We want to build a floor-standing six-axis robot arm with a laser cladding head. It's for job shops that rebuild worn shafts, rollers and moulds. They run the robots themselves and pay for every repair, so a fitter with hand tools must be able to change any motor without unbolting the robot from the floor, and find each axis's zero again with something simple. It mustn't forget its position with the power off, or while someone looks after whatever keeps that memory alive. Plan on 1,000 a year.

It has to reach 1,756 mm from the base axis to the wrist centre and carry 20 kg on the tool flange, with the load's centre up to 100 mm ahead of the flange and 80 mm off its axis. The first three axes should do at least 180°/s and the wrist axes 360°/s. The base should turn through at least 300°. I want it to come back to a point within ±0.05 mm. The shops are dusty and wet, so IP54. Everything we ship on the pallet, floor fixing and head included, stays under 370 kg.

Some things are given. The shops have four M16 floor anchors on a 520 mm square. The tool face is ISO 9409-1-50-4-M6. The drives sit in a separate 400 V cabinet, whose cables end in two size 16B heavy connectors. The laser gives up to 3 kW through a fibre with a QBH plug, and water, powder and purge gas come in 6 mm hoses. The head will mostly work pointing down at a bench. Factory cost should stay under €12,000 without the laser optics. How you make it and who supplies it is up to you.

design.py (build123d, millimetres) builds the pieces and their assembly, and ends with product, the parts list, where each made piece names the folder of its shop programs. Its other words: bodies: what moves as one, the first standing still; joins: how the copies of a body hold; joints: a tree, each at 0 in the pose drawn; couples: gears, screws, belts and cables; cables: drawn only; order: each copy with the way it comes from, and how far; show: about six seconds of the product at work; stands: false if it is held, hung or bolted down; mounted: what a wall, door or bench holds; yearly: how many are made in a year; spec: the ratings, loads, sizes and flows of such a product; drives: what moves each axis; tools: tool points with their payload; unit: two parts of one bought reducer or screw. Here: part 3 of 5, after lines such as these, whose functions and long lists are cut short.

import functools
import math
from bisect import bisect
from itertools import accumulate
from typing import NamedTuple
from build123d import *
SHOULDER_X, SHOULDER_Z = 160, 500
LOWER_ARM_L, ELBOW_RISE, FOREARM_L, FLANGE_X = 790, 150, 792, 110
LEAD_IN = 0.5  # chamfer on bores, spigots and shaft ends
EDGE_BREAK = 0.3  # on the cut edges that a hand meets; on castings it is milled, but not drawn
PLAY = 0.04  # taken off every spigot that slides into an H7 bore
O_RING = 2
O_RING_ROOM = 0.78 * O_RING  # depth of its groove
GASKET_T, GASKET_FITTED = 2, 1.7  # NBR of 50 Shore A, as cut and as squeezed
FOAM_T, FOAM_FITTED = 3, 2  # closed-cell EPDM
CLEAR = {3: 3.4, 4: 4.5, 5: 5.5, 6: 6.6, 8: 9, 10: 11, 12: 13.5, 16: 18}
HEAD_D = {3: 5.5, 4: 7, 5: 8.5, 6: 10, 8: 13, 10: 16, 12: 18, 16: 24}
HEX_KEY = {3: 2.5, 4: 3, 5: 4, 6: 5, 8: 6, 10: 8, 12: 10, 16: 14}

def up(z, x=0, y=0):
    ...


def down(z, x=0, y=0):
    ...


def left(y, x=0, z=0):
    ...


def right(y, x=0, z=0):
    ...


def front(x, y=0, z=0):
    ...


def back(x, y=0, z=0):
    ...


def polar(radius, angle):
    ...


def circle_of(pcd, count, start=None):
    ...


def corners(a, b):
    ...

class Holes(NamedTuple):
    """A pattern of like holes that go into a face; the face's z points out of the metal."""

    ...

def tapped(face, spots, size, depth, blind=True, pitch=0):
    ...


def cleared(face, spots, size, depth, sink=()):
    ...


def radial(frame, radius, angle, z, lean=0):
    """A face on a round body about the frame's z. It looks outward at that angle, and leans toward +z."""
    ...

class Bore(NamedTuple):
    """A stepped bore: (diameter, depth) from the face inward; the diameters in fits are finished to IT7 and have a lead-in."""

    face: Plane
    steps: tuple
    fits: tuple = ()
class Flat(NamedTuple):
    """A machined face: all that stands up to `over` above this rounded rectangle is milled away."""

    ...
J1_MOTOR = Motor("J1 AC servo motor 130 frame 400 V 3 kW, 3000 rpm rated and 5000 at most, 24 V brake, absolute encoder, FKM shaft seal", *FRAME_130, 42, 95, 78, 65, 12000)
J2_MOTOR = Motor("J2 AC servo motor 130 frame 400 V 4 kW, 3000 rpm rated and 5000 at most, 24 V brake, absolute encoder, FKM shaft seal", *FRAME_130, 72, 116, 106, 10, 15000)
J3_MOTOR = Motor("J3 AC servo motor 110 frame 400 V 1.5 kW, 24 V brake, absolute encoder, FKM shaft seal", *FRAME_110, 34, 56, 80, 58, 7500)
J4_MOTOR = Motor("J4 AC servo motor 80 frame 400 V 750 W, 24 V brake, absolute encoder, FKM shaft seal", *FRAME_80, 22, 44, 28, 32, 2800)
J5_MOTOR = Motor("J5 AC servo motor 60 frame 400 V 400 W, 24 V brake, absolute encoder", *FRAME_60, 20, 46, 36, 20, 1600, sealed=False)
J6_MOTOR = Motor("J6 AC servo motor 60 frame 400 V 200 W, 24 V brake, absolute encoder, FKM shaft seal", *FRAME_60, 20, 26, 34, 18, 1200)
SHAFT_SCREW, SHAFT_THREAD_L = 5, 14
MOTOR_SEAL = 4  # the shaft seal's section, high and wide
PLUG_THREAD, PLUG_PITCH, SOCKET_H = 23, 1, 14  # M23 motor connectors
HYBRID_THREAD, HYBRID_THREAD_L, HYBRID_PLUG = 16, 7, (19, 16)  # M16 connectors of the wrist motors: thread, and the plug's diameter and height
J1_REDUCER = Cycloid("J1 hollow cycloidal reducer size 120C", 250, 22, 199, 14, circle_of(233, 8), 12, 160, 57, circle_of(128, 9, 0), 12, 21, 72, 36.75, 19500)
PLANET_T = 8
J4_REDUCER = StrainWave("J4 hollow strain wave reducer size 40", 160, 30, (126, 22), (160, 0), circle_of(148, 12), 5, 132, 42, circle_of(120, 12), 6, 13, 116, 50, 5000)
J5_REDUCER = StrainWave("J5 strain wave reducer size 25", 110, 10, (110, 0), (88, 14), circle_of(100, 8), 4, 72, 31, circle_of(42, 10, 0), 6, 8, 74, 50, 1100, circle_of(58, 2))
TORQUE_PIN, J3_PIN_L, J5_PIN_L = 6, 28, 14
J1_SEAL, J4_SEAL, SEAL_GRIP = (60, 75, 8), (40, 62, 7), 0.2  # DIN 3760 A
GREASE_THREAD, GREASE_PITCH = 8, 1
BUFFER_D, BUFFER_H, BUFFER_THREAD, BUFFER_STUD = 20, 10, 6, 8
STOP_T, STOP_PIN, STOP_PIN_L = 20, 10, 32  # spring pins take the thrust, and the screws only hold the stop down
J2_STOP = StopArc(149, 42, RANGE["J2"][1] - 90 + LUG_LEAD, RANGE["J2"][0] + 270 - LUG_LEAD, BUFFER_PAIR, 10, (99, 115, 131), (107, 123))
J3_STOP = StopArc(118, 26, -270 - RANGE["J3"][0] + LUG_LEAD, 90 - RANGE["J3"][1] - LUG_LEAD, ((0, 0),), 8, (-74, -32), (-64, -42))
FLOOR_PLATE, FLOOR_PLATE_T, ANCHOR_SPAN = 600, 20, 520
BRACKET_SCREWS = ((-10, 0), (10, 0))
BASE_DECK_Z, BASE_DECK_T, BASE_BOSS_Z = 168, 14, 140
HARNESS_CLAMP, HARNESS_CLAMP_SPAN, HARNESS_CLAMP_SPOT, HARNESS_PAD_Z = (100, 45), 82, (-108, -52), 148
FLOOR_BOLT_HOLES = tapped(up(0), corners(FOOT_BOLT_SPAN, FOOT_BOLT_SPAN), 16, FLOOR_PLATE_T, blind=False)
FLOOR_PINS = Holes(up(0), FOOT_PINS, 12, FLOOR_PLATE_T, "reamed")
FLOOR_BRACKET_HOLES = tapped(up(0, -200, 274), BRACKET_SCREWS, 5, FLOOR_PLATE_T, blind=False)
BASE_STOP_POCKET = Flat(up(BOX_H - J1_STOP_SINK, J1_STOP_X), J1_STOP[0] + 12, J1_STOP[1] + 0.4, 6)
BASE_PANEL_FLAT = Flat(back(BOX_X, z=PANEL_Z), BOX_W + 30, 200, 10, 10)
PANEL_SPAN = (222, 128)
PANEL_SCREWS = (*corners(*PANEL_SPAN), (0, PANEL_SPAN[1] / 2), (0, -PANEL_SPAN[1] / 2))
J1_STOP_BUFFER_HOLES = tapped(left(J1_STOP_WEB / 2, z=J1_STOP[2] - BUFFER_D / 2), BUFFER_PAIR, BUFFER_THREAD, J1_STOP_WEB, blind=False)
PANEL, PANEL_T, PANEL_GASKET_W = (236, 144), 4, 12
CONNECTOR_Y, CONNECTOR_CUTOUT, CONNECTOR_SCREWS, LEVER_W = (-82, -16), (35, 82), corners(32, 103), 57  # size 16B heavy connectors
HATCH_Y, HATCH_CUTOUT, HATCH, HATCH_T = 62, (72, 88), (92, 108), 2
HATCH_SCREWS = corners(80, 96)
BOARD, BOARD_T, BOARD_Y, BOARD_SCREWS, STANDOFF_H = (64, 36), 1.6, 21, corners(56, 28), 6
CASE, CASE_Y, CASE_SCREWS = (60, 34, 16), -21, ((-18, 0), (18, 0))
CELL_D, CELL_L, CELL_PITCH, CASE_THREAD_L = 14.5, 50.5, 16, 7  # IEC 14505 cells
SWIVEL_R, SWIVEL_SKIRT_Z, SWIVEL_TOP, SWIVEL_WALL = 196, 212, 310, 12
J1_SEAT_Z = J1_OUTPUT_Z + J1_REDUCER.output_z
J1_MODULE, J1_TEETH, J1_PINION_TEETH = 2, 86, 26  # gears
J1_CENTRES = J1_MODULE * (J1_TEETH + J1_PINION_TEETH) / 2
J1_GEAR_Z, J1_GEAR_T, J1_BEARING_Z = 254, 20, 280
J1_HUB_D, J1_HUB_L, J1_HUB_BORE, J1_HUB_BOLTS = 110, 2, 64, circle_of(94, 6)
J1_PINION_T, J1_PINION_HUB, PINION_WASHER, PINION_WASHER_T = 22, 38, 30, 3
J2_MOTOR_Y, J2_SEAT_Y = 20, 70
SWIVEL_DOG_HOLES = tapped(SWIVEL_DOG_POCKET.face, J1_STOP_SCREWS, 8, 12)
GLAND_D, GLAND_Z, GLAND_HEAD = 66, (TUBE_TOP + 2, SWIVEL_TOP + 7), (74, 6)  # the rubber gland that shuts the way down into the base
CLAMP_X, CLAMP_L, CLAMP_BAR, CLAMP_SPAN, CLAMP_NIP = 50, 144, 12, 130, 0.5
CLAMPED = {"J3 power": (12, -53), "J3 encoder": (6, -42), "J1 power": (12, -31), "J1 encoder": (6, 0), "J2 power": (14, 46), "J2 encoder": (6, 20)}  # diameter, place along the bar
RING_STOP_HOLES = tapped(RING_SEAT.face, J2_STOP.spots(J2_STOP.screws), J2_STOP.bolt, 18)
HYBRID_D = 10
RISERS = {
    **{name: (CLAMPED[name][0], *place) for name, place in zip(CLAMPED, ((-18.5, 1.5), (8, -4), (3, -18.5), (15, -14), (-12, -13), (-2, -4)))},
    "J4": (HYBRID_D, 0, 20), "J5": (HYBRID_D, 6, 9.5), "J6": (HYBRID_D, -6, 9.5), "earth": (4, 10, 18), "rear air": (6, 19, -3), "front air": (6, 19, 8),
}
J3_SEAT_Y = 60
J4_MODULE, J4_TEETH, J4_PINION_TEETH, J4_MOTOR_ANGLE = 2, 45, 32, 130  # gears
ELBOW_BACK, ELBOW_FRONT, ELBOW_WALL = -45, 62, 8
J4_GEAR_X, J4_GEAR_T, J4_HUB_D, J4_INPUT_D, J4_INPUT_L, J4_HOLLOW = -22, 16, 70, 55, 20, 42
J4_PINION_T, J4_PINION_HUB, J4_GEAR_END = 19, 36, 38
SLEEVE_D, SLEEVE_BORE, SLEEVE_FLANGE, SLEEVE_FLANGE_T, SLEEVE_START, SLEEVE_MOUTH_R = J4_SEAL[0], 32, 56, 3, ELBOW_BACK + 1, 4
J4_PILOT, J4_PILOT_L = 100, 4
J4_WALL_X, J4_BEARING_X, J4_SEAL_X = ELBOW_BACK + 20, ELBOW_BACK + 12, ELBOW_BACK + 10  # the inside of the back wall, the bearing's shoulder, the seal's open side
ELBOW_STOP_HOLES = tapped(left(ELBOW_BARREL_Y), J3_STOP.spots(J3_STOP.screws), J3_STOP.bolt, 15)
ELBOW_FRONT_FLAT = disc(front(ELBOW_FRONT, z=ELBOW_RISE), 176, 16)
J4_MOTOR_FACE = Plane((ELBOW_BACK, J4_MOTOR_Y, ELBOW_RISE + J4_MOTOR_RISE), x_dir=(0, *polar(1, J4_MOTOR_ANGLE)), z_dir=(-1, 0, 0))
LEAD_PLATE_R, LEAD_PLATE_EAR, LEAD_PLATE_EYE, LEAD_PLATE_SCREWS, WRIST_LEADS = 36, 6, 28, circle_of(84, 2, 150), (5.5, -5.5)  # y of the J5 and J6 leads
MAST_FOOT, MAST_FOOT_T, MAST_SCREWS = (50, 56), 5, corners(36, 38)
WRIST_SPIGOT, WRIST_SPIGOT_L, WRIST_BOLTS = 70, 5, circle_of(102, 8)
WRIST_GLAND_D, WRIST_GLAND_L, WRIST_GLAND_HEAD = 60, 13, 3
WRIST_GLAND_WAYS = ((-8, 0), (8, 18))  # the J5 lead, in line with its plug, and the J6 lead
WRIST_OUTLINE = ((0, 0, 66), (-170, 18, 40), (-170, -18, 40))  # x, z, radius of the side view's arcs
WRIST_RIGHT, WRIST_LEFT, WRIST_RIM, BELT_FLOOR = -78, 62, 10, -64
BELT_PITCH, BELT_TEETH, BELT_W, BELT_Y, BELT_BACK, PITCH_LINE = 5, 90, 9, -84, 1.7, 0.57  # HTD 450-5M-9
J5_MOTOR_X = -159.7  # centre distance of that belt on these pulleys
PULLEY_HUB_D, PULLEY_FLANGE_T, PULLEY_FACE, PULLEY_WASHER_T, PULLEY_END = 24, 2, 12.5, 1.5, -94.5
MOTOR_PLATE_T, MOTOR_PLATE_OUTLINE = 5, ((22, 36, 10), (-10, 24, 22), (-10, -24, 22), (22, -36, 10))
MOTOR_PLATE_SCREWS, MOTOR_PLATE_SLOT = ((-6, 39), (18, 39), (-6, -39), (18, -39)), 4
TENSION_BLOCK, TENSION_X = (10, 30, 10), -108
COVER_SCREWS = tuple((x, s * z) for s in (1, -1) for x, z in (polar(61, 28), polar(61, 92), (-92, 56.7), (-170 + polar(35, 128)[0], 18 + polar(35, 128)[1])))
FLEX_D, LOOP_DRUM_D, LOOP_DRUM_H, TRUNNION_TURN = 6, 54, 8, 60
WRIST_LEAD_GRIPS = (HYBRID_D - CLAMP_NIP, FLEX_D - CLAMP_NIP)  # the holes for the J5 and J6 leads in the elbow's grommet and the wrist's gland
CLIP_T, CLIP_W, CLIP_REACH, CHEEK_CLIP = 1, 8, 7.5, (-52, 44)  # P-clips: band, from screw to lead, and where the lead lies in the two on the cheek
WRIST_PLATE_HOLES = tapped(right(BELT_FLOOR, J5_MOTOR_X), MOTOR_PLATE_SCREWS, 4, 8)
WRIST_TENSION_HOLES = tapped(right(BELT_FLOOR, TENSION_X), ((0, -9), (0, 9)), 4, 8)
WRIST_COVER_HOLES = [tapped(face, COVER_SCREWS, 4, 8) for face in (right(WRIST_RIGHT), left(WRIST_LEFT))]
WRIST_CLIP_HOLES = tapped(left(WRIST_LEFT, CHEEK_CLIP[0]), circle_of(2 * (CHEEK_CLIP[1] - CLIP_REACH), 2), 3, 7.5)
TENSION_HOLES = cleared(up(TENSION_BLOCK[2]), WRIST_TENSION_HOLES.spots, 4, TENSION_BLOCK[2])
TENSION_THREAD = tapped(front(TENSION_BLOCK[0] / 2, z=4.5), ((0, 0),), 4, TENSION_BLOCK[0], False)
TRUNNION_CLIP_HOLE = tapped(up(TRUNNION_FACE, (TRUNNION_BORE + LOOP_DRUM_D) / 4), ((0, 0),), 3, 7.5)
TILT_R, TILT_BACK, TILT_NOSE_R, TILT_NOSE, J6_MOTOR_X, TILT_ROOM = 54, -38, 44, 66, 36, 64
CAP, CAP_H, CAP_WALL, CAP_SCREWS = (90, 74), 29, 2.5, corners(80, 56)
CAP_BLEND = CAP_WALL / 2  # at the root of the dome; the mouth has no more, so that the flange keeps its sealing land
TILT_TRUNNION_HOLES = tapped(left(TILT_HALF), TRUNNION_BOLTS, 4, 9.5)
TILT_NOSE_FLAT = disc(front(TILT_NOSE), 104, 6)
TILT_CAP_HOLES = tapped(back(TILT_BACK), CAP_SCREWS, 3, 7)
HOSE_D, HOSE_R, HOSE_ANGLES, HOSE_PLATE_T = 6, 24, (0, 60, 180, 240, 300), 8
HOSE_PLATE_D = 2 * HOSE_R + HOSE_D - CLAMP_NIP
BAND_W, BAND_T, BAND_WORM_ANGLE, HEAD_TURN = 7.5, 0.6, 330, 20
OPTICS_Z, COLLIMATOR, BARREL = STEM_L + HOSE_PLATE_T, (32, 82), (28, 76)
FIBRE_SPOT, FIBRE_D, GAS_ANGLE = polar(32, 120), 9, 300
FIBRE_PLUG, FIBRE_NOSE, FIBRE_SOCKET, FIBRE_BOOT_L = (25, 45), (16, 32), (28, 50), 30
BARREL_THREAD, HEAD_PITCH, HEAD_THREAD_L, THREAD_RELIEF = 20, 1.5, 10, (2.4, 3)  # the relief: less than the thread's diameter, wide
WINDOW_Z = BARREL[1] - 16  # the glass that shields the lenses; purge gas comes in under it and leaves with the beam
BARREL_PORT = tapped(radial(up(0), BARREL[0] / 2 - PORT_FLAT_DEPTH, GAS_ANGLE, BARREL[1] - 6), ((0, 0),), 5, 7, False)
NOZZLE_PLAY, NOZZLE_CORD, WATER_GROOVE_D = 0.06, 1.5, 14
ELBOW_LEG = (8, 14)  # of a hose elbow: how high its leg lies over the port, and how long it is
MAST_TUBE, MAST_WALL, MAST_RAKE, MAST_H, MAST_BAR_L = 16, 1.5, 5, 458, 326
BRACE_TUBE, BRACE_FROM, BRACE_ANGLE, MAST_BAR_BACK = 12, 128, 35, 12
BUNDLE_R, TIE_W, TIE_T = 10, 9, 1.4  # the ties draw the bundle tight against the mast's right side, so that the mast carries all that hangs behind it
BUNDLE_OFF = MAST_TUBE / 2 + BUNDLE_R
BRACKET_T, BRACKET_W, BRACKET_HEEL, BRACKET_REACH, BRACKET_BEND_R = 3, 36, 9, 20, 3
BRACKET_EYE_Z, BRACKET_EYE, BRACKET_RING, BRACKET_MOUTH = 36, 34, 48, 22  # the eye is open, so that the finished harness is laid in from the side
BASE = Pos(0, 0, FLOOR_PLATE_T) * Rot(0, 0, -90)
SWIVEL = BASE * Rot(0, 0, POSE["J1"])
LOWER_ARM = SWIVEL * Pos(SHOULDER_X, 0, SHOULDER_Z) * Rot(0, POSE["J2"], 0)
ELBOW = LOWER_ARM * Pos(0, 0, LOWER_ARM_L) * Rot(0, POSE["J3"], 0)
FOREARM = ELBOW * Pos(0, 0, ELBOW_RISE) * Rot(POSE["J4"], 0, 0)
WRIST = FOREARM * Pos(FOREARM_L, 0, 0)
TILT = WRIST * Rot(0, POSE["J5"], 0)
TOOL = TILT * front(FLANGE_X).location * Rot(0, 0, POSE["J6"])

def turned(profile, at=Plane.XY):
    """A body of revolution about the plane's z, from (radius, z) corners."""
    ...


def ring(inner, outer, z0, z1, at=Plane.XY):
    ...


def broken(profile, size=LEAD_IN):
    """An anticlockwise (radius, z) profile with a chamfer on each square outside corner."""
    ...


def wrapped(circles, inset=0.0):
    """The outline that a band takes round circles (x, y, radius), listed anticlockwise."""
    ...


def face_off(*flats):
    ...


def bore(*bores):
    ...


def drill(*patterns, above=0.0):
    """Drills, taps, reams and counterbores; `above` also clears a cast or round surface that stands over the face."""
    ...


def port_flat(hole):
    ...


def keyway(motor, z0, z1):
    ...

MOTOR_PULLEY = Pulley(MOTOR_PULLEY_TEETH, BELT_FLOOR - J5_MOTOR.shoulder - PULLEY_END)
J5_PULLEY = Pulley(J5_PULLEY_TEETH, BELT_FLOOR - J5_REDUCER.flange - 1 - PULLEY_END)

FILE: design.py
def make_tension_block():
    with BuildPart() as block:
        Box(*TENSION_BLOCK, align=(Align.CENTER, Align.CENTER, Align.MIN))
        drill(TENSION_HOLES, TENSION_THREAD)
    return block.part


def cap_dome(wall):
    with BuildPart() as dome:
        with BuildSketch():
            RectangleRounded(TILT_ROOM + 2 * CAP_WALL + 2 - 2 * wall, TILT_ROOM + 2 * CAP_WALL + 2 - 2 * wall, 13 - wall)
        extrude(amount=CAP_H - wall, taper=3)
        fillet(dome.edges().group_by(Axis.Z)[-1], 7 - wall)
    return dome.part


def make_motor_cap():
    with BuildPart() as cap:
        with BuildSketch():
            RectangleRounded(*CAP, 6)
        extrude(amount=CAP_WALL, taper=3)
        add(cap_dome(0))
        fillet(cap.edges(Select.NEW), CAP_BLEND)
        add(cap_dome(CAP_WALL), mode=Mode.SUBTRACT)
        fillet(cap.faces().sort_by(Axis.Z)[0].inner_wires()[0].edges(), CAP_BLEND)
        drill(cleared(up(CAP_WALL), CAP_SCREWS, 3, CAP_WALL))
    return cap.part


# ================================================================ pieces cut from sheet and plate
def plate(outline, thickness, *holes):
    with BuildPart() as part:
        extrude(outline, amount=thickness, dir=(0, 0, 1))
        drill(*holes)
    return part.part


def floor_plate_flat():
    with BuildSketch() as flat:
        RectangleRounded(FLOOR_PLATE, FLOOR_PLATE, 25)
        with Locations(*corners(ANCHOR_SPAN, ANCHOR_SPAN)):
            Circle(CLEAR[16] / 2, mode=Mode.SUBTRACT)
    return flat.sketch


def make_floor_plate():
    with BuildPart() as floor:
        extrude(floor_plate_flat(), amount=-FLOOR_PLATE_T)
        chamfer(floor.faces().sort_by(Axis.Z)[-1].outer_wire().edges(), EDGE_BREAK)
        drill(FLOOR_BOLT_HOLES, FLOOR_PINS, FLOOR_BRACKET_HOLES)
    return floor.part


PANEL_CONNECTOR_HOLES = tapped(up(PANEL_T), tuple((x + y, v) for y in CONNECTOR_Y for x, v in CONNECTOR_SCREWS), 4, PANEL_T, False)
PANEL_HATCH_HOLES = tapped(up(PANEL_T, HATCH_Y), HATCH_SCREWS, 4, PANEL_T, False)


def panel_flat():
    with BuildSketch() as flat:
        RectangleRounded(*PANEL, 8)
        with Locations(*PANEL_SCREWS):
            Circle(CLEAR[5] / 2, mode=Mode.SUBTRACT)
        with Locations(*((y, 0) for y in CONNECTOR_Y)):
            RectangleRounded(*CONNECTOR_CUTOUT, 2, mode=Mode.SUBTRACT)
        with Locations((HATCH_Y, 0)):
            RectangleRounded(*HATCH_CUTOUT, 5, mode=Mode.SUBTRACT)
    return flat.sketch


def make_connector_plate():
    return plate(panel_flat(), PANEL_T, PANEL_CONNECTOR_HOLES, PANEL_HATCH_HOLES)


def panel_gasket_flat():
    with BuildSketch() as flat:
        RectangleRounded(*(span + PANEL_GASKET_W for span in PANEL_SPAN), PANEL_GASKET_W / 2)
        RectangleRounded(*(span - PANEL_GASKET_W for span in PANEL_SPAN), 3, mode=Mode.SUBTRACT)
        with Locations(*PANEL_SCREWS):
            Circle(CLEAR[5] / 2, mode=Mode.SUBTRACT)
    return flat.sketch


def make_plate_gasket():
    return plate(panel_gasket_flat(), GASKET_T)


STANDOFF_HOLES = Holes(up(HATCH_T, y=BOARD_Y), BOARD_SCREWS, 4.2, HATCH_T)


def hatch_flat():
    with BuildSketch() as flat:
        RectangleRounded(*HATCH, 6)
        with Locations(*HATCH_SCREWS):
            Circle(CLEAR[4] / 2, mode=Mode.SUBTRACT)
        with Locations((0, CASE_Y)), Locations(*CASE_SCREWS):
            Circle(CLEAR[3] / 2, mode=Mode.SUBTRACT)
    return flat.sketch


def make_battery_cover():
    return plate(hatch_flat(), HATCH_T, STANDOFF_HOLES)


def cover_gasket_flat():
    with BuildSketch() as flat:
        RectangleRounded(*HATCH, 6)
        RectangleRounded(*HATCH_CUTOUT, 5, mode=Mode.SUBTRACT)
        with Locations(*HATCH_SCREWS):
            Circle(CLEAR[4] / 2, mode=Mode.SUBTRACT)
    return flat.sketch


def make_cover_gasket():
    return plate(cover_gasket_flat(), FOAM_T)


CLAMP_HOLES = cleared(left(CLAMP_BAR, z=CLAMP_BAR / 2), ((-CLAMP_SPAN / 2, 0), (CLAMP_SPAN / 2, 0)), 5, CLAMP_BAR)


def lead_clamp_flat():
    with BuildSketch() as flat:
        Rectangle(CLAMP_L, CLAMP_BAR, align=(Align.CENTER, Align.MIN))
        fillet(flat.vertices().group_by(Axis.Y)[-1], 2)
        for d, place in CLAMPED.values():
            with Locations((place, -CLAMP_NIP / 2)):
                Circle(d / 2, mode=Mode.SUBTRACT)
    return flat.sketch


def make_lead_clamp():
    return plate(lead_clamp_flat(), CLAMP_BAR, CLAMP_HOLES)


HARNESS_CLAMP_HOLES = cleared(left(HARNESS_CLAMP[1], z=CLAMP_BAR / 2), circle_of(HARNESS_CLAMP_SPAN, 2, 0), 6, HARNESS_CLAMP[1])


def harness_clamp_flat():
    with BuildSketch() as flat:
        Rectangle(*HARNESS_CLAMP, align=(Align.CENTER, Align.MIN))
        fillet(flat.vertices().group_by(Axis.Y)[-1], 2)
        Circle((GLAND_D - CLAMP_NIP) / 2, mode=Mode.SUBTRACT)
    return flat.sketch


def make_harness_clamp():
    return plate(harness_clamp_flat(), CLAMP_BAR, HARNESS_CLAMP_HOLES)


def lead_plate_flat():
    with BuildSketch() as flat:
        add(wrapped([circle for ear in LEAD_PLATE_SCREWS for circle in ((*ear, LEAD_PLATE_EAR), (0, 0, LEAD_PLATE_R))]))
        Circle(LEAD_PLATE_EYE / 2, mode=Mode.SUBTRACT)
        with Locations(*LEAD_PLATE_SCREWS):
            Circle(CLEAR[4] / 2, mode=Mode.SUBTRACT)
    return flat.sketch


def make_lead_plate():  # shuts the back of J4 and keeps its seal in
    return plate(lead_plate_flat(), BRACKET_T)


def make_battery_board():
    with BuildPart() as board:
        with BuildSketch():
            Rectangle(*BOARD)
            with Locations(*BOARD_SCREWS):
                Circle(1.6, mode=Mode.SUBTRACT)
        extrude(amount=BOARD_T)
    return board.part


def wrist_gasket_flat():
    with BuildSketch() as flat:
        add(wrapped(WRIST_OUTLINE))
        add(wrapped(WRIST_OUTLINE, WRIST_RIM), mode=Mode.SUBTRACT)
        with Locations(*COVER_SCREWS):
            Circle(CLEAR[4] / 2, mode=Mode.SUBTRACT)
    return flat.sketch


def make_wrist_gasket():
    return plate(wrist_gasket_flat(), GASKET_T)


PLATE_MOTOR_HOLES = tapped(up(MOTOR_PLATE_T), J5_MOTOR.bolts, 4, MOTOR_PLATE_T, False)


def motor_plate_flat():
    with BuildSketch() as flat:
        add(wrapped(MOTOR_PLATE_OUTLINE))
        Circle(J5_MOTOR.spigot / 2 + 0.1, mode=Mode.SUBTRACT)
        with Locations(*MOTOR_PLATE_SCREWS):
            SlotCenterToCenter(MOTOR_PLATE_SLOT, CLEAR[4], mode=Mode.SUBTRACT)
    return flat.sketch


def make_motor_plate():
    return plate(motor_plate_flat(), MOTOR_PLATE_T, PLATE_MOTOR_HOLES)


def washer_flat(d):
    with BuildSketch() as flat:
        Circle(d / 2)
        Circle(CLEAR[SHAFT_SCREW] / 2, mode=Mode.SUBTRACT)
    return flat.sketch


def make_pinion_washer():
    return plate(washer_flat(PINION_WASHER), PINION_WASHER_T)


def make_motor_pulley_washer():
    return plate(washer_flat(2 * MOTOR_PULLEY.rim), PULLEY_WASHER_T)


def make_j5_pulley_washer():
    return plate(washer_flat(2 * J5_PULLEY.rim), PULLEY_WASHER_T)


def stop_ends(stop):
    """The two ends of the arc, each set back from its radial plane by the buffers' height."""
    return [Plane((*polar(stop.radius, a), STOP_T / 2), x_dir=(*polar(1, a), 0), z_dir=(*polar(1, a + turn), 0)).offset(-BUFFER_H) for a, turn in ((stop.start, -90), (stop.end, 90))]


def stop_flat(stop):
    def arc(radius):
        back = math.degrees(math.asin(BUFFER_H / radius))
        return ThreePointArc(*(polar(radius, a) for a in (stop.start + back, (stop.start + stop.end) / 2, stop.end - back)))

    with BuildSketch() as flat:
        with BuildLine():
            far, near = arc(stop.radius + stop.width / 2), arc(stop.radius - stop.width / 2)
            Line(far @ 0, near @ 0)
            Line(far @ 1, near @ 1)
        make_face()
    return flat.sketch


def stop_holes(stop):
    return cleared(up(STOP_T), stop.spots(stop.screws), stop.bolt, STOP_T, (HEAD_D[stop.bolt] + 1, stop.bolt))


def stop_pins(stop):
    return Holes(up(STOP_T), stop.spots(stop.pins), STOP_PIN, STOP_T)


def stop_buffers(stop):
    return [tapped(end, stop.buffers, BUFFER_THREAD, BUFFER_STUD + 1.5) for end in stop_ends(stop)]


def make_j2_stop():
    return plate(stop_flat(J2_STOP), STOP_T, stop_holes(J2_STOP), stop_pins(J2_STOP), *stop_buffers(J2_STOP))


def make_j3_stop():
    return plate(stop_flat(J3_STOP), STOP_T, stop_holes(J3_STOP), stop_pins(J3_STOP), *stop_buffers(J3_STOP))


def hose_plate_flat():
    with BuildSketch() as flat:
        Circle(HOSE_PLATE_D / 2)
        Circle(6.2, mode=Mode.SUBTRACT)
        for angle in HOSE_ANGLES:
            with Locations(polar(HOSE_PLATE_D / 2 + CLAMP_NIP, angle)):
                SlotCenterToCenter(HOSE_D, HOSE_D, angle, mode=Mode.SUBTRACT)
        with Locations(FIBRE_SPOT):
            Circle(FIBRE_PLUG[0] / 2, mode=Mode.SUBTRACT)
        fillet(flat.vertices().filter_by(lambda v: math.hypot(v.X, v.Y) > HOSE_PLATE_D / 2 - 0.1), 1)
    return flat.sketch


def make_hose_plate():
    return plate(hose_plate_flat(), HOSE_PLATE_T)


def bracket_outline(foot, eye):
    """The strip from y = foot up to its open eye."""
    with BuildSketch() as outline:
        with Locations((0, eye)):
            Rectangle(BRACKET_W, eye - foot, align=(Align.CENTER, Align.MAX))
            Circle(BRACKET_RING / 2)
            Circle(BRACKET_EYE / 2, mode=Mode.SUBTRACT)
            Rectangle(BRACKET_MOUTH, BRACKET_RING, align=(Align.CENTER, Align.MIN), mode=Mode.SUBTRACT)
        fillet(outline.vertices().filter_by(lambda v: v.Y > eye + 1), 2)
    return outline.sketch


def make_harness_bracket():
    outer = BRACKET_BEND_R + BRACKET_T
    with BuildPart() as bracket:
        with BuildSketch(front(0)):
            top = BRACKET_EYE_Z + BRACKET_RING / 2
            Polygon((-BRACKET_HEEL, 0), (BRACKET_REACH, 0), (BRACKET_REACH, top), (BRACKET_REACH - BRACKET_T, top), (BRACKET_REACH - BRACKET_T, BRACKET_T), (-BRACKET_HEEL, BRACKET_T), align=None)
        extrude(amount=BRACKET_RING, both=True)
        bends = bracket.edges().filter_by(Axis.X)
        fillet(bends.sort_by_distance((0, BRACKET_REACH - BRACKET_T, BRACKET_T))[0], BRACKET_BEND_R)
        fillet(bracket.edges().filter_by(Axis.X).sort_by_distance((0, BRACKET_REACH, 0))[0], outer)
        extrude(Plane.XZ * bracket_outline(-1, BRACKET_EYE_Z), amount=2 * BRACKET_REACH, both=True, mode=Mode.INTERSECT)
        drill(cleared(up(BRACKET_T), BRACKET_SCREWS, 5, BRACKET_T))
    return bracket.part


# ================================================================ mast, a weldment
def mast_foot_flat():
    with BuildSketch() as flat:
        RectangleRounded(*MAST_FOOT, 5)
        with Locations(*MAST_SCREWS):
            Circle(CLEAR[6] / 2, mode=Mode.SUBTRACT)
    return flat.sketch


def make_mast_foot():
    return plate(mast_foot_flat(), MAST_FOOT_T)


class Strut(NamedTuple):
    """A length of square tube along z, or without a wall of square bar, with the mitres of its two ends."""

    size: float
    wall: float
    length: float
    start: float = 0
    end: float = 0


BRACE_FOOT = Rot(0, -MAST_RAKE, 0) * Pos(MAST_TUBE / 2, 0, BRACE_FROM)
POST = Strut(MAST_TUBE, 0, MAST_H / math.cos(math.radians(MAST_RAKE)), -MAST_RAKE, -MAST_RAKE)
BAR = Strut(MAST_TUBE, MAST_WALL, MAST_BAR_L)
BRACE = Strut(BRACE_TUBE, MAST_WALL, (MAST_H - BRACE_FOOT.position.Z) / math.cos(math.radians(BRACE_ANGLE)), BRACE_ANGLE + MAST_RAKE - 90, BRACE_ANGLE)
BRACE_VENT = Holes(left(BRACE_TUBE / 2, z=40), ((0, 0),), 3, MAST_WALL + 1)


def sawn(strut, *holes):
    with BuildPart() as tube:
        with BuildSketch(Plane.XY.offset(-20)):
            RectangleRounded(strut.size, strut.size, 2)
            if strut.wall:
                RectangleRounded(strut.size - 2 * strut.wall, strut.size - 2 * strut.wall, 2 - strut.wall, mode=Mode.SUBTRACT)
        extrude(amount=strut.length + 40)
        for z, mitre, keep in ((0, strut.start, Keep.TOP), (strut.length, strut.end, Keep.BOTTOM)):
            split(bisect_by=Plane((0, 0, z), z_dir=(-math.tan(math.radians(mitre)), 0, 1)), keep=keep)
        drill(*holes)
    return tube.part


def make_mast_post():
    return sawn(POST)


def make_mast_bar():
    return sawn(BAR)


def make_mast_brace():
    return sawn(BRACE, BRACE_VENT)


# ================================================================ bought parts, modelled simply to their sizes
@functools.cache
def cap_screw(size, length):  # ISO 4762
    r, head = size / 2, HEAD_D[size] / 2
    with BuildPart() as screw:
        add(turned([(0, -length), (r - 0.4, -length), (r, 0.4 - length), (r, 0), (head, 0), (head, 0.9 * size), (head - 0.1 * size, size), (0, size)]))
        with BuildSketch(Plane.XY.offset(size)):
            RegularPolygon(HEX_KEY[size] / 2, 6, major_radius=False)
        extrude(amount=-0.55 * size, mode=Mode.SUBTRACT)
    return screw.part


def make_button_screw():  # ISO 7380 M5x12
    with BuildPart() as screw:
        add(turned([(0, -12), (2.1, -12), (2.5, -11.6), (2.5, 0), (4.75, 0), (4.75, 0.4), (3.8, 1.7), (1.9, 2.75), (0, 2.75)]))
        with BuildSketch(Plane.XY.offset(2.75)):
            RegularPolygon(1.5, 6, major_radius=False)
        extrude(amount=-1.6, mode=Mode.SUBTRACT)
    return screw.part


def set_screw(size, length, key):
    with BuildPart() as screw:
        add(turned([(0, -length), (size / 2 - 0.6, -length), (size / 2, 0.6 - length), (size / 2, 0), (0, 0)]))
        with BuildSketch():
            RegularPolygon(key / 2, 6, major_radius=False)
        extrude(amount=-0.4 * length, mode=Mode.SUBTRACT)
    return screw.part


def hexagon(across, height, *more, hole=0):
    """A hexagon standing on z = 0, with whatever is turned on it: nuts, bolts, nipples and unions."""
    with BuildPart() as part:
        with BuildSketch():
            RegularPolygon(across / 2, 6, major_radius=False)
        extrude(amount=height)
        for body in more:
            add(body)
        if hole:
            add(ring(0, hole, -50, 50), mode=Mode.SUBTRACT)
    return part.part


def make_grease_nipple():  # DIN 71412 A, M8x1
    return hexagon(9, 4, ring(0, GREASE_THREAD, -6, 0), turned([(0, 4), (2.4, 4), (2.4, 6), (3.25, 7.5), (2, 10), (0, 10)]), hole=1.5)


def make_air_union():
    return hexagon(15, 7, ring(0, 10, -16, 0), ring(0, 13, 7, 18), hole=6)


def make_hose_elbow():
    height, length = ELBOW_LEG
    with BuildPart() as elbow:
        add(hexagon(8, 3, ring(0, 5, -4, 0), ring(0, 9, 3, height + 5), ring(0, 10, 0, length, back(0, z=height))))
        add([ring(0, 3, -4, height), ring(0, 4, -2, length, back(0, z=height))], mode=Mode.SUBTRACT)
    return elbow.part


def make_buffer():
    stud = BUFFER_THREAD / 2
    return turned([(0, -BUFFER_STUD), (stud, -BUFFER_STUD), (stud, 0), (BUFFER_D / 2, 0), (BUFFER_D / 2, BUFFER_H - 1), (BUFFER_D / 2 - 1, BUFFER_H), (0, BUFFER_H)])


def spring_pin(d, length):  # ISO 8752, as it sits in its hole
    with BuildPart() as pin:
        add(turned(broken([(0.3 * d, -length), (d / 2, -length), (d / 2, 0), (0.3 * d, 0)], 0.08 * d)))
        Box(d, 1, 3 * length, align=(Align.MIN, Align.CENTER, Align.CENTER), mode=Mode.SUBTRACT)
    return pin.part


def dowel(d, length):  # ISO 2338
    return turned(broken([(0, 0), (d / 2, 0), (d / 2, length), (0, length)], d / 10))


def bearing_ring(size, outer):
    inner_d, outer_d, width = size
    wall, ball = 0.3 * (outer_d - inner_d), 0.275 * (outer_d - inner_d)
    with BuildPart() as race:
        add(ring(inner_d + wall + 0.2, outer_d, 0, width) if outer else ring(inner_d, inner_d + wall, 0, width))
        with Locations((0, 0, width / 2)):
            Torus((inner_d + outer_d) / 4, ball / 2 + (PLAY if outer else 0), mode=Mode.SUBTRACT if outer else Mode.ADD)
    return race.part


def lip_seal(size):
    """Its open side, at z = 0, faces the grease."""
    shaft, seat, width = size[0], size[1] + SEAL_GRIP, size[2]
    return turned([(shaft / 2 - 0.1, 2), (shaft / 2 + 2, 2), (shaft / 2 + 2, width - 2), (seat / 2 - 2, width - 2), (seat / 2 - 2, 0), (seat / 2, 0), (seat / 2, width), (shaft / 2 + 0.8, width), (shaft / 2 - 0.1, 3)])


def o_ring(spigot):
    """The ring round a spigot, centred on z = 0; IN_GROOVE sets it down into its face groove."""
    return Solid.make_torus((spigot + 1 + O_RING) / 2, O_RING / 2)


def nozzle_o_ring(bore):
    return Solid.make_torus(bore / 2 - 0.4 * NOZZLE_CORD, NOZZLE_CORD / 2)


def o_ring_groove(spigot, face):
    add(ring(spigot + 0.8, spigot + 1 + 2.5 * O_RING, -O_RING_ROOM, 0, face), mode=Mode.SUBTRACT)


IN_GROOVE = Pos(0, 0, -O_RING_ROOM / 2)


def motor_section(motor):
    notch = motor.bolts[0][0] - HEAD_D[motor.bolt] / 2 - 1.5
    with BuildSketch() as section:
        Rectangle(motor.frame, motor.frame)
        with Locations(*corners(2 * notch + motor.frame, 2 * notch + motor.frame)):
            RectangleRounded(motor.frame, motor.frame, 0.04 * motor.frame, mode=Mode.SUBTRACT)
        chamfer(section.vertices().filter_by(lambda v: max(abs(v.X), abs(v.Y)) > motor.frame / 2 - 0.01), 0.03 * motor.frame)
    return section.sketch


def motor_bearing_size(motor):
    return motor.shaft + 3, round(0.45 * motor.frame), round(0.11 * motor.frame)


def motor_seal(motor):
    journal = motor_bearing_size(motor)[0]
    return ring(journal - SEAL_GRIP, journal + 2 * MOTOR_SEAL, motor.pilot - MOTOR_SEAL, motor.pilot)


def motor_flange(motor):
    journal, seat, width = motor_bearing_size(motor)
    with BuildPart() as flange:
        with BuildSketch():
            RectangleRounded(motor.frame, motor.frame, round(0.13 * motor.frame))
        extrude(amount=-motor.flange)
        extrude(motor_section(motor), amount=-motor.shield)
        add(turned(broken([(0, 0), ((motor.spigot - PLAY) / 2, 0), ((motor.spigot - PLAY) / 2, motor.pilot), (0, motor.pilot)])))
        bore(Bore(down(-motor.shield), ((0.7 * motor.frame, motor.shield - width - 4), (seat, motor.shield - 2), (journal + 0.2, motor.shield + motor.pilot))))
        drill(cleared(up(0), motor.bolts, motor.bolt, motor.flange))
        if motor.sealed:
            o_ring_groove(motor.spigot, up(0))
            bore(Bore(up(motor.pilot), ((journal + 2 * MOTOR_SEAL, MOTOR_SEAL),)))
    return flange.part


def motor_stator(motor):
    with BuildPart() as stator:
        extrude(Pos(0, 0, -motor.shield) * motor_section(motor), amount=-motor.stack)
        with BuildSketch(Plane.XY.offset(-motor.shield)):
            Circle(0.25 * motor.frame + 0.5)
            with Locations(*((x, y) for a, b in corners(motor.frame, 0.26 * motor.frame) for x, y in ((a, b), (b, a)))):
                Circle(0.025 * motor.frame)
        extrude(amount=-motor.stack, mode=Mode.SUBTRACT)
        if motor.stack > 90:
            with BuildSketch(Plane.XY.offset(-motor.shield - 0.6 * motor.stack)):
                Rectangle(motor.frame + 2, motor.frame + 2)
                Rectangle(motor.frame - 6, motor.frame - 6, mode=Mode.SUBTRACT)
            extrude(amount=3, mode=Mode.SUBTRACT)
        if motor.frame <= 80:
            drill(motor.hybrid_socket)
    return stator.part


def motor_room(motor):
    """From where to where brake and encoder lie."""
    return -motor.shield - motor.stack - motor_bearing_size(motor)[2] - 3, 3 - motor.length


def motor_housing(motor):
    journal, seat, width = motor_bearing_size(motor)
    start = -motor.shield - motor.stack
    with BuildPart() as housing:
        extrude(Pos(0, 0, start) * motor_section(motor), amount=-motor.brake)
        bore(Bore(up(start), ((seat, width), (journal + 1, width + 3), (0.66 * motor.frame, motor.brake))))
        if motor.frame > 80:
            for socket in motor.sockets:
                add(ring(0, PLUG_THREAD, 0, SOCKET_H, socket))
            add(turned([(0, 0), (22, 0), (22, 4), (17, 5), (17, 9), (10, 9), (10, 6), (0, 6)], left(motor.frame / 2, z=start - 0.65 * motor.brake)))
    return housing.part

def encoder_cap(motor):
    d, end = (0.94 if motor.frame == 80 else 0.8) * motor.frame, down(-motor.length)
    with BuildPart() as cap:
        if motor is J3_MOTOR:  # a square box, with a sunk panel and four screws in its end
            with BuildSketch(end):
                RectangleRounded(d, d, 10)
            extrude(amount=-motor.cap)
            fillet(cap.edges().group_by(Axis.Z)[0], 3)
            face_off(Flat(end.offset(-1), d - 30, d - 30, 6))
            drill(Holes(end, corners(d - 18, d - 18), HEAD_D[4] + 1, 4))
            add([end.location * Pos(x, y, -4) * cap_screw(4, 10) for x, y in corners(d - 18, d - 18)])
        else:
            add(ring(0, d, -motor.length, motor.cap - motor.length))
            fillet(cap.edges().group_by(Axis.Z)[0], 3 if motor.cap < 25 else 10)
        bore(Bore(up(motor.cap - motor.length), ((0.66 * motor.frame, motor.cap - 3),)))
    return cap.part


def motor_rotor(motor):
    journal, magnets = motor_bearing_size(motor)[0] / 2, 0.25 * motor.frame
    shaft, z0, z1, tail = motor.shaft / 2 - 0.01, -motor.shield - 1, 1 - motor.shield - motor.stack, motor_room(motor)[1] + 2
    with BuildPart() as rotor:
        add(turned([(0, tail), (journal - 0.02, tail), (journal - 0.02, z1), (magnets, z1), (magnets, z0), (journal - 0.02, z0), (journal - 0.02, motor.shoulder), (shaft, motor.shoulder), (shaft, motor.shaft_l - LEAD_IN), (shaft - LEAD_IN, motor.shaft_l), (0, motor.shaft_l)]))
        add(shaft_key(motor, motor.shoulder + 3, motor.shaft_l - 2))
        add(ring(0, SHAFT_SCREW, -SHAFT_THREAD_L, 0, up(motor.shaft_l)), mode=Mode.SUBTRACT)
    return rotor.part


def shaft_key(motor, z0, z1):  # DIN 6885 A
    with BuildPart() as key:
        with BuildSketch(front(0, z=(z0 + z1) / 2)):
            SlotOverall(z1 - z0, motor.key - 0.02, rotation=90)
        extrude(amount=motor.key_top)
    return key.part


def motor_bearing(motor):
    journal, seat, width = motor_bearing_size(motor)
    return ring(journal, seat, -width, 0)


def motor_bearing_seats(motor):
    return [Pos(0, 0, -2), Pos(0, 0, -motor.shield - motor.stack)]


def motor_brake(motor):
    z0, z1 = motor_room(motor)
    return ring(motor.shaft + 3.4, 0.66 * motor.frame, z0 + 0.58 * (z1 - z0), z0)


def motor_encoder(motor):
    z0, z1 = motor_room(motor)
    with BuildPart() as encoder:
        add(ring(motor.shaft + 3.4, 0.66 * motor.frame, z1 + 4, z1 + 5.6))
        add(ring(motor.shaft + 3.4, 0.5 * motor.frame, z1 + 5.6, z1 + 0.33 * (z0 - z1)))
    return encoder.part


def make_motor_plug():
    """An angled M23 plug; z = 0 is the motor's face, and the lead leaves along +x."""
    with BuildPart() as plug:
        add(turned([(0, SOCKET_H), (PLUG_THREAD / 2, SOCKET_H), (PLUG_THREAD / 2, 3), (16, 3), (16, 24), (14, 25), (14, 58), (9, 64), (0, 64)]))
        add(turned([(0, 0), (12.5, 0), (12.5, 28), (11, 28), (11, 40), (0, 40)], front(0, z=PLUG_H)))
    return plug.part


PLUG_H, PLUG_REACH = 46, 40


def make_hybrid_plug():
    """A straight M16 plug; z = 0 is the motor's face."""
    (d, height), thread = HYBRID_PLUG, HYBRID_THREAD / 2
    return turned(broken([(0, -HYBRID_THREAD_L), (thread, -HYBRID_THREAD_L), (thread, 0), (d / 2, 0), (d / 2, height - 5), (HYBRID_D / 2 + 1.5, height), (0, height)]))


def cycloid_sizes(unit):
    """The case's bore, the circle of cranks and posts, and the z between which the discs lie."""
    case = unit.spigot / 2 - 7
    return case, (unit.hollow / 2 + case - 8) / 2, 9 - unit.spigot_l, unit.output_z - unit.thread - 3


def cycloid_case(unit):
    bore_r, spigot, nose = cycloid_sizes(unit)[0], (unit.spigot - PLAY) / 2, unit.output_z - 7
    with BuildPart() as case:
        add(turned(broken([(bore_r, -unit.spigot_l), (spigot, -unit.spigot_l), (spigot, 0), (unit.d / 2, 0), (unit.d / 2, unit.flange), (spigot, unit.flange), (spigot, nose), (bore_r, nose)])))
        drill(cleared(up(unit.flange), unit.case_bolts, unit.case_bolt, unit.flange))
        if unit.case_pins:
            drill(Holes(up(unit.flange), unit.case_pins, TORQUE_PIN, unit.flange))
        o_ring_groove(unit.spigot, down(0))
    return case.part


def cycloid_carrier(unit):
    case, circle, z0, z1 = cycloid_sizes(unit)
    hollow, output = unit.hollow / 2, (unit.output - PLAY) / 2
    with BuildPart() as carrier:
        add(ring(unit.hollow, 2 * case - 16, -unit.spigot_l, z0))
        add(turned(broken([(hollow, z1), (output - 4, z1), (output - 4, z1 + 7), (output, z1 + 7), (output, unit.output_z), (hollow, unit.output_z)])))
        with BuildSketch(Plane.XY.offset(z0)):
            with PolarLocations(circle, 3, 60):
                Circle(0.16 * case)
        extrude(amount=z1 - z0)
        drill(Holes(down(-unit.spigot_l), circle_of(2 * circle, 3, 0), 12, 9))
        drill(Holes(up(unit.output_z), unit.output_bolts, unit.output_bolt, unit.thread))
        o_ring_groove(unit.hollow + 14, up(unit.output_z))
    return carrier.part


def cycloid_bearing(unit, rear):
    case, _, z0, z1 = cycloid_sizes(unit)
    return ring(2 * case - 16, 2 * case - 0.06, -unit.spigot_l, z0) if rear else ring(unit.output - PLAY - 8, 2 * case - 0.06, z1, z1 + 7)


def cycloid_seal(unit):
    return ring(unit.output - PLAY, 2 * cycloid_sizes(unit)[0], unit.output_z - 11, unit.output_z - 7)


def cycloid_disc(unit):
    case, circle, z0, z1 = cycloid_sizes(unit)
    with BuildPart() as lobed:
        with BuildSketch():
            Circle(case - 1.5)
            Circle(unit.hollow / 2 + 2, mode=Mode.SUBTRACT)
            with PolarLocations(circle, 3, 60):
                Circle(0.16 * case + 1.5, mode=Mode.SUBTRACT)
            with PolarLocations(circle, 3):
                Circle(0.17 * case, mode=Mode.SUBTRACT)
        extrude(amount=(z1 - z0) / 2 - 1)
    return lobed.part


def disc_seats(unit):
    _, _, z0, z1 = cycloid_sizes(unit)
    return [Pos(0, 0, z0 + 0.5), Pos(0, 0, (z0 + z1) / 2 + 0.5)]


def cycloid_crank(unit):
    case, circle, z0, z1 = cycloid_sizes(unit)
    planet, z = circle - unit.hollow / 2 - 0.3, -unit.spigot_l - 1
    return turned([(0, z - PLANET_T), (planet, z - PLANET_T), (planet, z), (6, z), (6, z0), (0.17 * case, z0), (0.17 * case, z1), (0, z1)])


def crank_seats(unit):
    return [Pos(x, y) for x, y in circle_of(2 * cycloid_sizes(unit)[1], 3, 0)]


def input_gear(motor, unit):
    with BuildPart() as gear:
        add(ring(0, unit.hollow - 1, motor.shoulder, motor.shaft_l + 6))
        add(ring(0, motor.shaft, 0, motor.shaft_l + 1), mode=Mode.SUBTRACT)
        add(ring(0, CLEAR[SHAFT_SCREW], 0, motor.shaft_l + 7), mode=Mode.SUBTRACT)
        keyway(motor, 0, motor.shaft_l + 1)
    return gear.part


J1_HUB_Z = J1_SEAT_Z - J1_GEAR_Z - J1_HUB_L  # the face of the centre gear, in the reducer's coordinates


def j1_centre_gear():
    with BuildPart() as gear:
        add(ring(J1_HUB_BORE, J1_REDUCER.hollow - 0.06, J1_HUB_Z, -5))
        add(ring(J1_HUB_BORE, J1_HUB_D - PLAY, J1_HUB_Z, J1_HUB_Z + 10))
        drill(Holes(down(J1_HUB_Z), J1_HUB_BOLTS, 5, 10))
    return gear.part


def wave_sizes(unit):
    """The z of the case's back and front, and of the back of the output disc."""
    return -unit.rear[1], unit.flange + unit.nose[1], unit.output_z - unit.thread - 3


def wave_case(unit, hole):
    z0, z1, plate_z = wave_sizes(unit)
    with BuildPart() as case:
        add(turned(broken([(0, 0), (unit.d / 2, 0), (unit.d / 2, unit.flange), (0, unit.flange)])))
        for (d, length), z in ((unit.rear, z0), (unit.nose, unit.flange)):
            if length:
                add(ring(0, d - PLAY, z, z + length))
        bore(Bore(up(z1), ((max(unit.ring_d, unit.output + 0.6), z1 - plate_z + 0.5), (unit.ring_d, z1 - z0 - 3), (hole + 0.1, z1 - z0))))
        drill(cleared(up(unit.flange), unit.case_bolts, unit.case_bolt, unit.flange))
        if unit is not J5_REDUCER:  # that one is a closed unit, and the others are open behind
            o_ring_groove(unit.rear[0], down(0))
    return case.part


def wave_output(unit):
    """Flexspline cup and output disc."""
    z0, _, plate_z = wave_sizes(unit)
    cup, neck, output = unit.ring_d / 2 - 0.3, unit.ring_d / 2 - 6, (unit.output - PLAY) / 2
    with BuildPart() as flexspline:
        add(turned([(0, plate_z - 8), (cup - 1, plate_z - 8), (cup - 1, z0 + 4), (cup, z0 + 4), (cup, plate_z - 7), (neck, plate_z - 7), (neck, plate_z), (output, plate_z), (output, unit.output_z - LEAD_IN), (output - LEAD_IN, unit.output_z), (0, unit.output_z)]))
        drill(Holes(up(unit.output_z), unit.output_bolts, unit.output_bolt, unit.thread))
        if unit.output_pins:
            drill(Holes(up(unit.output_z), unit.output_pins, TORQUE_PIN, J5_PIN_L / 2))
        if unit is J4_REDUCER:
            add(ring(0, J4_PILOT - PLAY, 0, J4_PILOT_L, up(unit.output_z)))
            bore(Bore(up(unit.output_z + J4_PILOT_L), ((SLEEVE_FLANGE + 0.6, J4_PILOT_L), (SLEEVE_D, 40)), (SLEEVE_D,)))
    return flexspline.part


def wave_bearing(unit):
    plate_z = wave_sizes(unit)[2]
    return ring(unit.ring_d - 11.94, unit.ring_d, plate_z - 6.9, plate_z - 0.6)


J6_HUB_END = 3


def wave_generator(unit):
    z0 = wave_sizes(unit)[0]
    with BuildPart() as generator:
        add(ring(0, unit.ring_d - 3, z0 + 4, z0 + 10.5))
        if unit is J4_REDUCER:
            add(ring(0, J4_INPUT_D - PLAY, J4_GEAR_END - J4_INPUT_L - ELBOW_FRONT, 10))
            add(ring(0, J4_HOLLOW, -60, 20), mode=Mode.SUBTRACT)
        elif unit is J5_REDUCER:
            end = 0.5 - J5_PULLEY.length - 1
            add(turned([(0, end), (J5_MOTOR.shaft / 2 - 0.01, end), (J5_MOTOR.shaft / 2 - 0.01, -1), (9, -1), (9, 5), (0, 5)]))
            add(shaft_key(J5_MOTOR, end + 2, -3))
            add(ring(0, SHAFT_SCREW, end, end + SHAFT_THREAD_L), mode=Mode.SUBTRACT)
        else:
            add(ring(0, 26, z0, J6_HUB_END))
            add(ring(0, J6_MOTOR.shaft, z0, 0), mode=Mode.SUBTRACT)
            add(ring(0, CLEAR[SHAFT_SCREW], 0, J6_HUB_END), mode=Mode.SUBTRACT)
            keyway(J6_MOTOR, z0, 0)
    return generator.part


def make_belt():
    pulleys = ((0, 0, J5_PULLEY.radius), (J5_MOTOR_X, 0, MOTOR_PULLEY.radius))
    with BuildPart() as belt:
        with BuildSketch():
            add(wrapped(pulleys, -BELT_BACK))
            add(wrapped(pulleys), mode=Mode.SUBTRACT)
        extrude(amount=BELT_W)
    return belt.part


def make_heavy_connector():
    """Bulkhead housing of size 16B with its gasket, insert and two levers, which straddle its long sides."""
    with BuildPart() as connector:
        with BuildSketch():
            RectangleRounded(43, 113, 4)
        extrude(amount=4)
        with BuildSketch():
            RectangleRounded(43, 93, 4)
        extrude(amount=29)
        with BuildSketch():
            RectangleRounded(CONNECTOR_CUTOUT[0] - 1, CONNECTOR_CUTOUT[1] - 1, 2)
        extrude(amount=-16)
        with BuildSketch(Plane.XY.offset(29)):
            RectangleRounded(35, 85, 2)
            with GridLocations(14, 11, 2, 7):
                Circle(1.5, mode=Mode.SUBTRACT)
        extrude(amount=-15, mode=Mode.SUBTRACT)
        with BuildSketch(Plane.XY.offset(18)):
            with GridLocations(0, 99, 1, 2):
                Rectangle(20, 8)
            with GridLocations(0, 68, 1, 2):
                Rectangle(LEVER_W, 24)
            Rectangle(40, 90, mode=Mode.SUBTRACT)
        extrude(amount=8)
        drill(cleared(up(4), CONNECTOR_SCREWS, 4, 4))
    return connector.part


CELL_SEATS = [Pos(-CELL_L / 2, s * CELL_PITCH / 2, CASE[2] - 4.5) * Rot(0, 90, 0) for s in (1, -1)]


def make_battery_case():
    with BuildPart() as case:
        Box(*CASE, align=(Align.CENTER, Align.CENTER, Align.MIN))
        for seat in CELL_SEATS:
            add(seat * ring(0, CELL_D, 0, CELL_L), mode=Mode.SUBTRACT)
        drill(Holes(down(0), CASE_SCREWS, 3, CASE_THREAD_L))
    return case.part


def make_cell():  # AA
    return turned([(0, 0), (CELL_D / 2, 0), (CELL_D / 2, CELL_L - 1.2), (2.5, CELL_L - 1.2), (2.5, CELL_L), (0, CELL_L)])


def make_j1_gland():  # slit to each of its holes
    (z0, z1), (head, height), r = GLAND_Z, GLAND_HEAD, (GLAND_D + 2 * SEAL_GRIP) / 2
    with BuildPart() as gland:
        add(turned([(0, z0), (r - 1, z0), (r, z0 + 2), (r, z1), (head / 2, z1), (head / 2 - 2, z1 + height), (0, z1 + height)]))
        drill(*(Holes(up(z1 + height), ((x, y),), d, z1 + height - z0) for d, x, y in RISERS.values()))
    return gland.part


def make_wrist_gland():  # slit to both its holes
    r, head = WRIST_GLAND_D / 2 + SEAL_GRIP, WRIST_SPIGOT / 2
    with BuildPart() as gland:
        add(turned([(0, -WRIST_GLAND_L), (r - 1, -WRIST_GLAND_L), (r, 2 - WRIST_GLAND_L), (r, 0), (head, 0), (head - LEAD_IN, WRIST_GLAND_HEAD), (0, WRIST_GLAND_HEAD)]))
        drill(*(Holes(up(WRIST_GLAND_HEAD), (place,), d, WRIST_GLAND_HEAD + WRIST_GLAND_L) for d, place in zip(WRIST_LEAD_GRIPS, WRIST_GLAND_WAYS)))
    return gland.part


def grommet(eye, *leads):
    """A slit grommet that grips these leads: diameter, place along x."""
    groove, lip = eye / 2, eye / 2 + 3
    with BuildPart() as rubber:
        add(turned([(0, -6), (groove - 0.5, -6), (groove + 1, -BRACKET_T), (groove, -BRACKET_T), (groove, 0), (lip, 0), (lip - 1, 4), (0, 4)]))
        drill(*(Holes(up(4), ((x, 0),), d, 10) for d, x in leads))
    return rubber.part


def make_lead_clip():
    """Its screw is at the origin, and the lead runs along y."""
    r = FLEX_D / 2 + CLIP_T
    with BuildPart() as clip:
        with BuildSketch(Plane.XZ):
            with Locations((CLIP_REACH, 0)):
                Rectangle(CLIP_REACH + CLEAR[3], 2 * CLIP_T, align=(Align.MAX, Align.MIN))
            with Locations((CLIP_REACH, r)):
                Circle(r)
                Circle((FLEX_D - CLAMP_NIP) / 2, mode=Mode.SUBTRACT)
        extrude(amount=CLIP_W / 2, both=True)
        drill(cleared(up(2 * CLIP_T), ((0, 0),), 3, 2 * CLIP_T))
    return clip.part


def make_head_band():  # DIN 3017 worm-drive clip, as drawn tight
    held, worm = ((0, 0, HOSE_PLATE_D / 2), (*FIBRE_SPOT, FIBRE_PLUG[0] / 2)), radial(up(0), HOSE_PLATE_D / 2, BAND_WORM_ANGLE, 0)
    with BuildPart() as band:
        with BuildSketch():
            add(wrapped(held, -BAND_T))
            add(wrapped(held), mode=Mode.SUBTRACT)
        extrude(amount=BAND_W / 2, both=True)
        with BuildSketch(worm.offset(BAND_T / 4)):
            RectangleRounded(BAND_W + 2, 12, 1)
        extrude(amount=8)
        with BuildSketch(worm.location * left(6, z=4.5).location):
            RegularPolygon(3, 6, major_radius=False)
        extrude(amount=5)
    return band.part


def make_fibre_plug():  # QBH
    """Its shoulder is z = 0, and its nose points to +z. The boot behind the body limits the fibre's bend."""
    (d, length), (nose, depth), top = FIBRE_PLUG, FIBRE_NOSE, -FIBRE_PLUG[1] - FIBRE_BOOT_L
    return turned(broken([(0, top), (FIBRE_D / 2 + 1, top), (d / 2 - 3, -length), (d / 2, -length), (d / 2, 0), ((nose - PLAY) / 2, 0), ((nose - PLAY) / 2, depth - 1), (0, depth - 1)]))


def make_hose_tie():
    c = MAST_TUBE / 2 - 2
    held = ((c, -c, 2), (c, c, 2), (-BUNDLE_OFF, 0, BUNDLE_R - CLAMP_NIP))
    with BuildPart() as tie:
        with BuildSketch():
            add(wrapped(held, -TIE_T))
            add(wrapped(held), mode=Mode.SUBTRACT)
        extrude(amount=TIE_W / 2, both=True)
    return tie.part


def make_tube_plug():
    with BuildPart() as plug:
        with BuildSketch():
            RectangleRounded(MAST_TUBE, MAST_TUBE, 2)
        extrude(amount=3)
        with BuildSketch():
            RectangleRounded(MAST_TUBE - 2 * MAST_WALL, MAST_TUBE - 2 * MAST_WALL, 1)
        extrude(amount=-10)
    return plug.part


WATER_SPOT, PORT_Z = polar(HOSE_R, HOSE_ANGLES[0]), 8


def make_collimator():
    """With its M12 stud and fibre socket. Water comes into its jacket from above and leaves downward, for the nozzle."""
    d, length = COLLIMATOR
    with BuildPart() as collimator:
        add(turned([(0, -HOSE_PLATE_T - 16), (6, -HOSE_PLATE_T - 16), (6, 0), (d / 2, 0), (d / 2, length), (10, length), (10, 12), (0, 12)]))
        socket = (FIBRE_SPOT, FIBRE_SOCKET[0], PORT_Z, PORT_Z + FIBRE_SOCKET[1], 44)
        for place, size, z0, z1, neck in (socket, (WATER_SPOT, 10, PORT_Z, 26, 19), (WATER_SPOT, 10, length - 26, length - PORT_Z, length - 19)):
            add(ring(0, size, z0, z1, up(0, *place)))
            add(ring(0, 0.9 * size, 9, math.hypot(*place) + 2, Plane((0, 0, neck), z_dir=(*place, 0))))
        bore(Bore(down(PORT_Z, *FIBRE_SPOT), (FIBRE_NOSE,), FIBRE_NOSE[:1]))
        add(ring(0, 20, 12, length), mode=Mode.SUBTRACT)
    return collimator.part


def make_lens_barrel():
    (d, length), thread, end = BARREL, BARREL_THREAD / 2, BARREL[1] + HEAD_THREAD_L
    with BuildPart() as barrel:
        add(turned([(10, 0), (d / 2, 0), (d / 2, 30), (d / 2 + 3, 32), (d / 2 + 3, 48), (d / 2, 50), (d / 2, length), (thread, length), (thread, end), (7, end), (7, WINDOW_Z + 4), (10, WINDOW_Z + 4)]))
        face_off(port_flat(BARREL_PORT))
        drill(BARREL_PORT)
    return barrel.part


# ================================================================ where the units sit
def on(frame, plane):
    return frame * plane.location


def seats(frame, holes, lift=0.0):
    return [frame * seat * Pos(0, 0, lift) for seat in holes.seats]


J1_CASE, J1_CARRIER = on(SWIVEL, down(J1_SEAT_Z)), on(BASE, down(J1_SEAT_Z))
J2_CASE, J2_CARRIER = on(SWIVEL, left(J2_SEAT_Y, SHOULDER_X, SHOULDER_Z)), on(LOWER_ARM, left(J2_SEAT_Y))
J3_CASE, J3_CARRIER = on(ELBOW, left(J3_SEAT_Y)), on(LOWER_ARM, left(J3_SEAT_Y, z=LOWER_ARM_L))
J4_CASE, J4_OUTPUT = on(ELBOW, ELBOW_FRONT_FLAT.face), on(FOREARM, front(ELBOW_FRONT))
J5_CASE, J5_OUTPUT = (on(frame, left(BELT_FLOOR - J5_REDUCER.flange)) for frame in (WRIST, TILT))
J6_CASE, J6_OUTPUT = on(TILT, TILT_NOSE_FLAT.face), TOOL * Pos(0, 0, TILT_NOSE - FLANGE_X)
M1 = on(SWIVEL, Plane((0, -J1_CENTRES, SWIVEL_TOP), x_dir=(0, -1, 0), z_dir=(0, 0, -1)))
M2 = on(SWIVEL, Plane((SHOULDER_X, J2_MOTOR_Y, SHOULDER_Z), x_dir=(0, 0, 1), z_dir=(0, 1, 0)))
M3 = on(ELBOW, Plane((0, 0, 0), x_dir=(0, 0, 1), z_dir=(0, 1, 0)))
M4 = on(ELBOW, front(*J4_MOTOR_FACE.origin)) * Rot(0, 0, J4_MOTOR_ANGLE - 90)
M5 = on(WRIST, right(BELT_FLOOR, J5_MOTOR_X)) * Rot(0, 0, 180)
M6 = on(TILT, front(J6_MOTOR_X))
MOTORS = {"J1": (J1_MOTOR, M1), "J2": (J2_MOTOR, M2), "J3": (J3_MOTOR, M3), "J4": (J4_MOTOR, M4), "J5": (J5_MOTOR, M5), "J6": (J6_MOTOR, M6)}
J1_ROTOR, J4_ROTOR = M1 * Rot(0, 0, 180 / J1_PINION_TEETH), M4 * Rot(0, 0, 180 / J4_PINION_TEETH)
J1_GEAR = SWIVEL * Pos(0, 0, J1_GEAR_Z) * Rot(0, 0, -90)
J1_INPUT = J1_GEAR * Pos(0, 0, J1_SEAT_Z - J1_GEAR_Z) * Rot(180, 0, 0)
J4_GEAR = on(ELBOW, front(0, z=ELBOW_RISE)) * Rot(0, 0, J4_MOTOR_ANGLE)
J1_BEARING_AT, J4_BEARING_AT = SWIVEL * Pos(0, 0, J1_BEARING_Z), on(ELBOW, front(J4_BEARING_X, z=ELBOW_RISE))
J5_BEARING_AT = on(WRIST, right(WRIST_LEFT))
MOTOR_PULLEY_AT, J5_PULLEY_AT = M5 * Pos(0, 0, BELT_FLOOR - PULLEY_END), on(WRIST, right(PULLEY_END))
MOTOR_PLATE_AT, TENSION_AT = on(WRIST, WRIST_PLATE_HOLES.face), on(WRIST, WRIST_TENSION_HOLES.face)
TENSION_BOLT_L = 30
TENSION_BOLT_AT = TENSION_AT * on(Pos(), TENSION_THREAD.face) * Pos(0, 0, J5_MOTOR_X + sum(MOTOR_PLATE_OUTLINE[0][::2]) + TENSION_BOLT_L - TENSION_X - TENSION_BLOCK[0] / 2)
WRIST_SIDES = [on(WRIST, holes.face) for holes in WRIST_COVER_HOLES]
COVERS = [side * Pos(0, 0, GASKET_FITTED) for side in WRIST_SIDES]
TRUNNION_AT, CAP_AT = on(TILT, TILT_TRUNNION_HOLES.face) * Rot(0, 0, TRUNNION_TURN), on(TILT, TILT_CAP_HOLES.face)
LEAD_CLIPS = [*(seat * Rot(0, 0, turn) for seat, turn in zip(seats(WRIST, WRIST_CLIP_HOLES), (90, -90))), *seats(TRUNNION_AT, TRUNNION_CLIP_HOLE)]  # low and high on the cheek, and on the trunnion
PANEL_AT = on(BASE, BASE_PANEL_FLAT.face) * Pos(0, 0, GASKET_FITTED)
CONNECTORS = [PANEL_AT * Pos(y, 0, PANEL_T) for y in CONNECTOR_Y]
HATCH_AT = PANEL_AT * Pos(HATCH_Y, 0, PANEL_T + FOAM_FITTED)
CASE_AT = HATCH_AT * Pos(0, CASE_Y) * Rot(180, 0, 0)
BOARD_AT = HATCH_AT * Pos(0, BOARD_Y, -STANDOFF_H) * Rot(180, 0, 0)
TUBE_AT, J1_STOP_AT, J1_DOG_AT = BASE * Pos(0, 0, BASE_BOSS_Z), on(BASE, BASE_STOP_POCKET.face), on(SWIVEL, SWIVEL_DOG_HOLES.face)
J2_STOP_AT, J3_STOP_AT = on(SWIVEL, RING_STOP_HOLES.face), on(ELBOW, ELBOW_STOP_HOLES.face)
BUFFERS = {axis: [seat for holes in ends for seat in seats(frame, holes)]
           for axis, frame, ends in (("J1", J1_STOP_AT, (J1_STOP_BUFFER_HOLES, J1_STOP_BUFFER_HOLES.from_behind)), ("J2", J2_STOP_AT, stop_buffers(J2_STOP)), ("J3", J3_STOP_AT, stop_buffers(J3_STOP)))}
STOP_PINS = seats(J2_STOP_AT, stop_pins(J2_STOP)) + seats(J3_STOP_AT, stop_pins(J3_STOP))
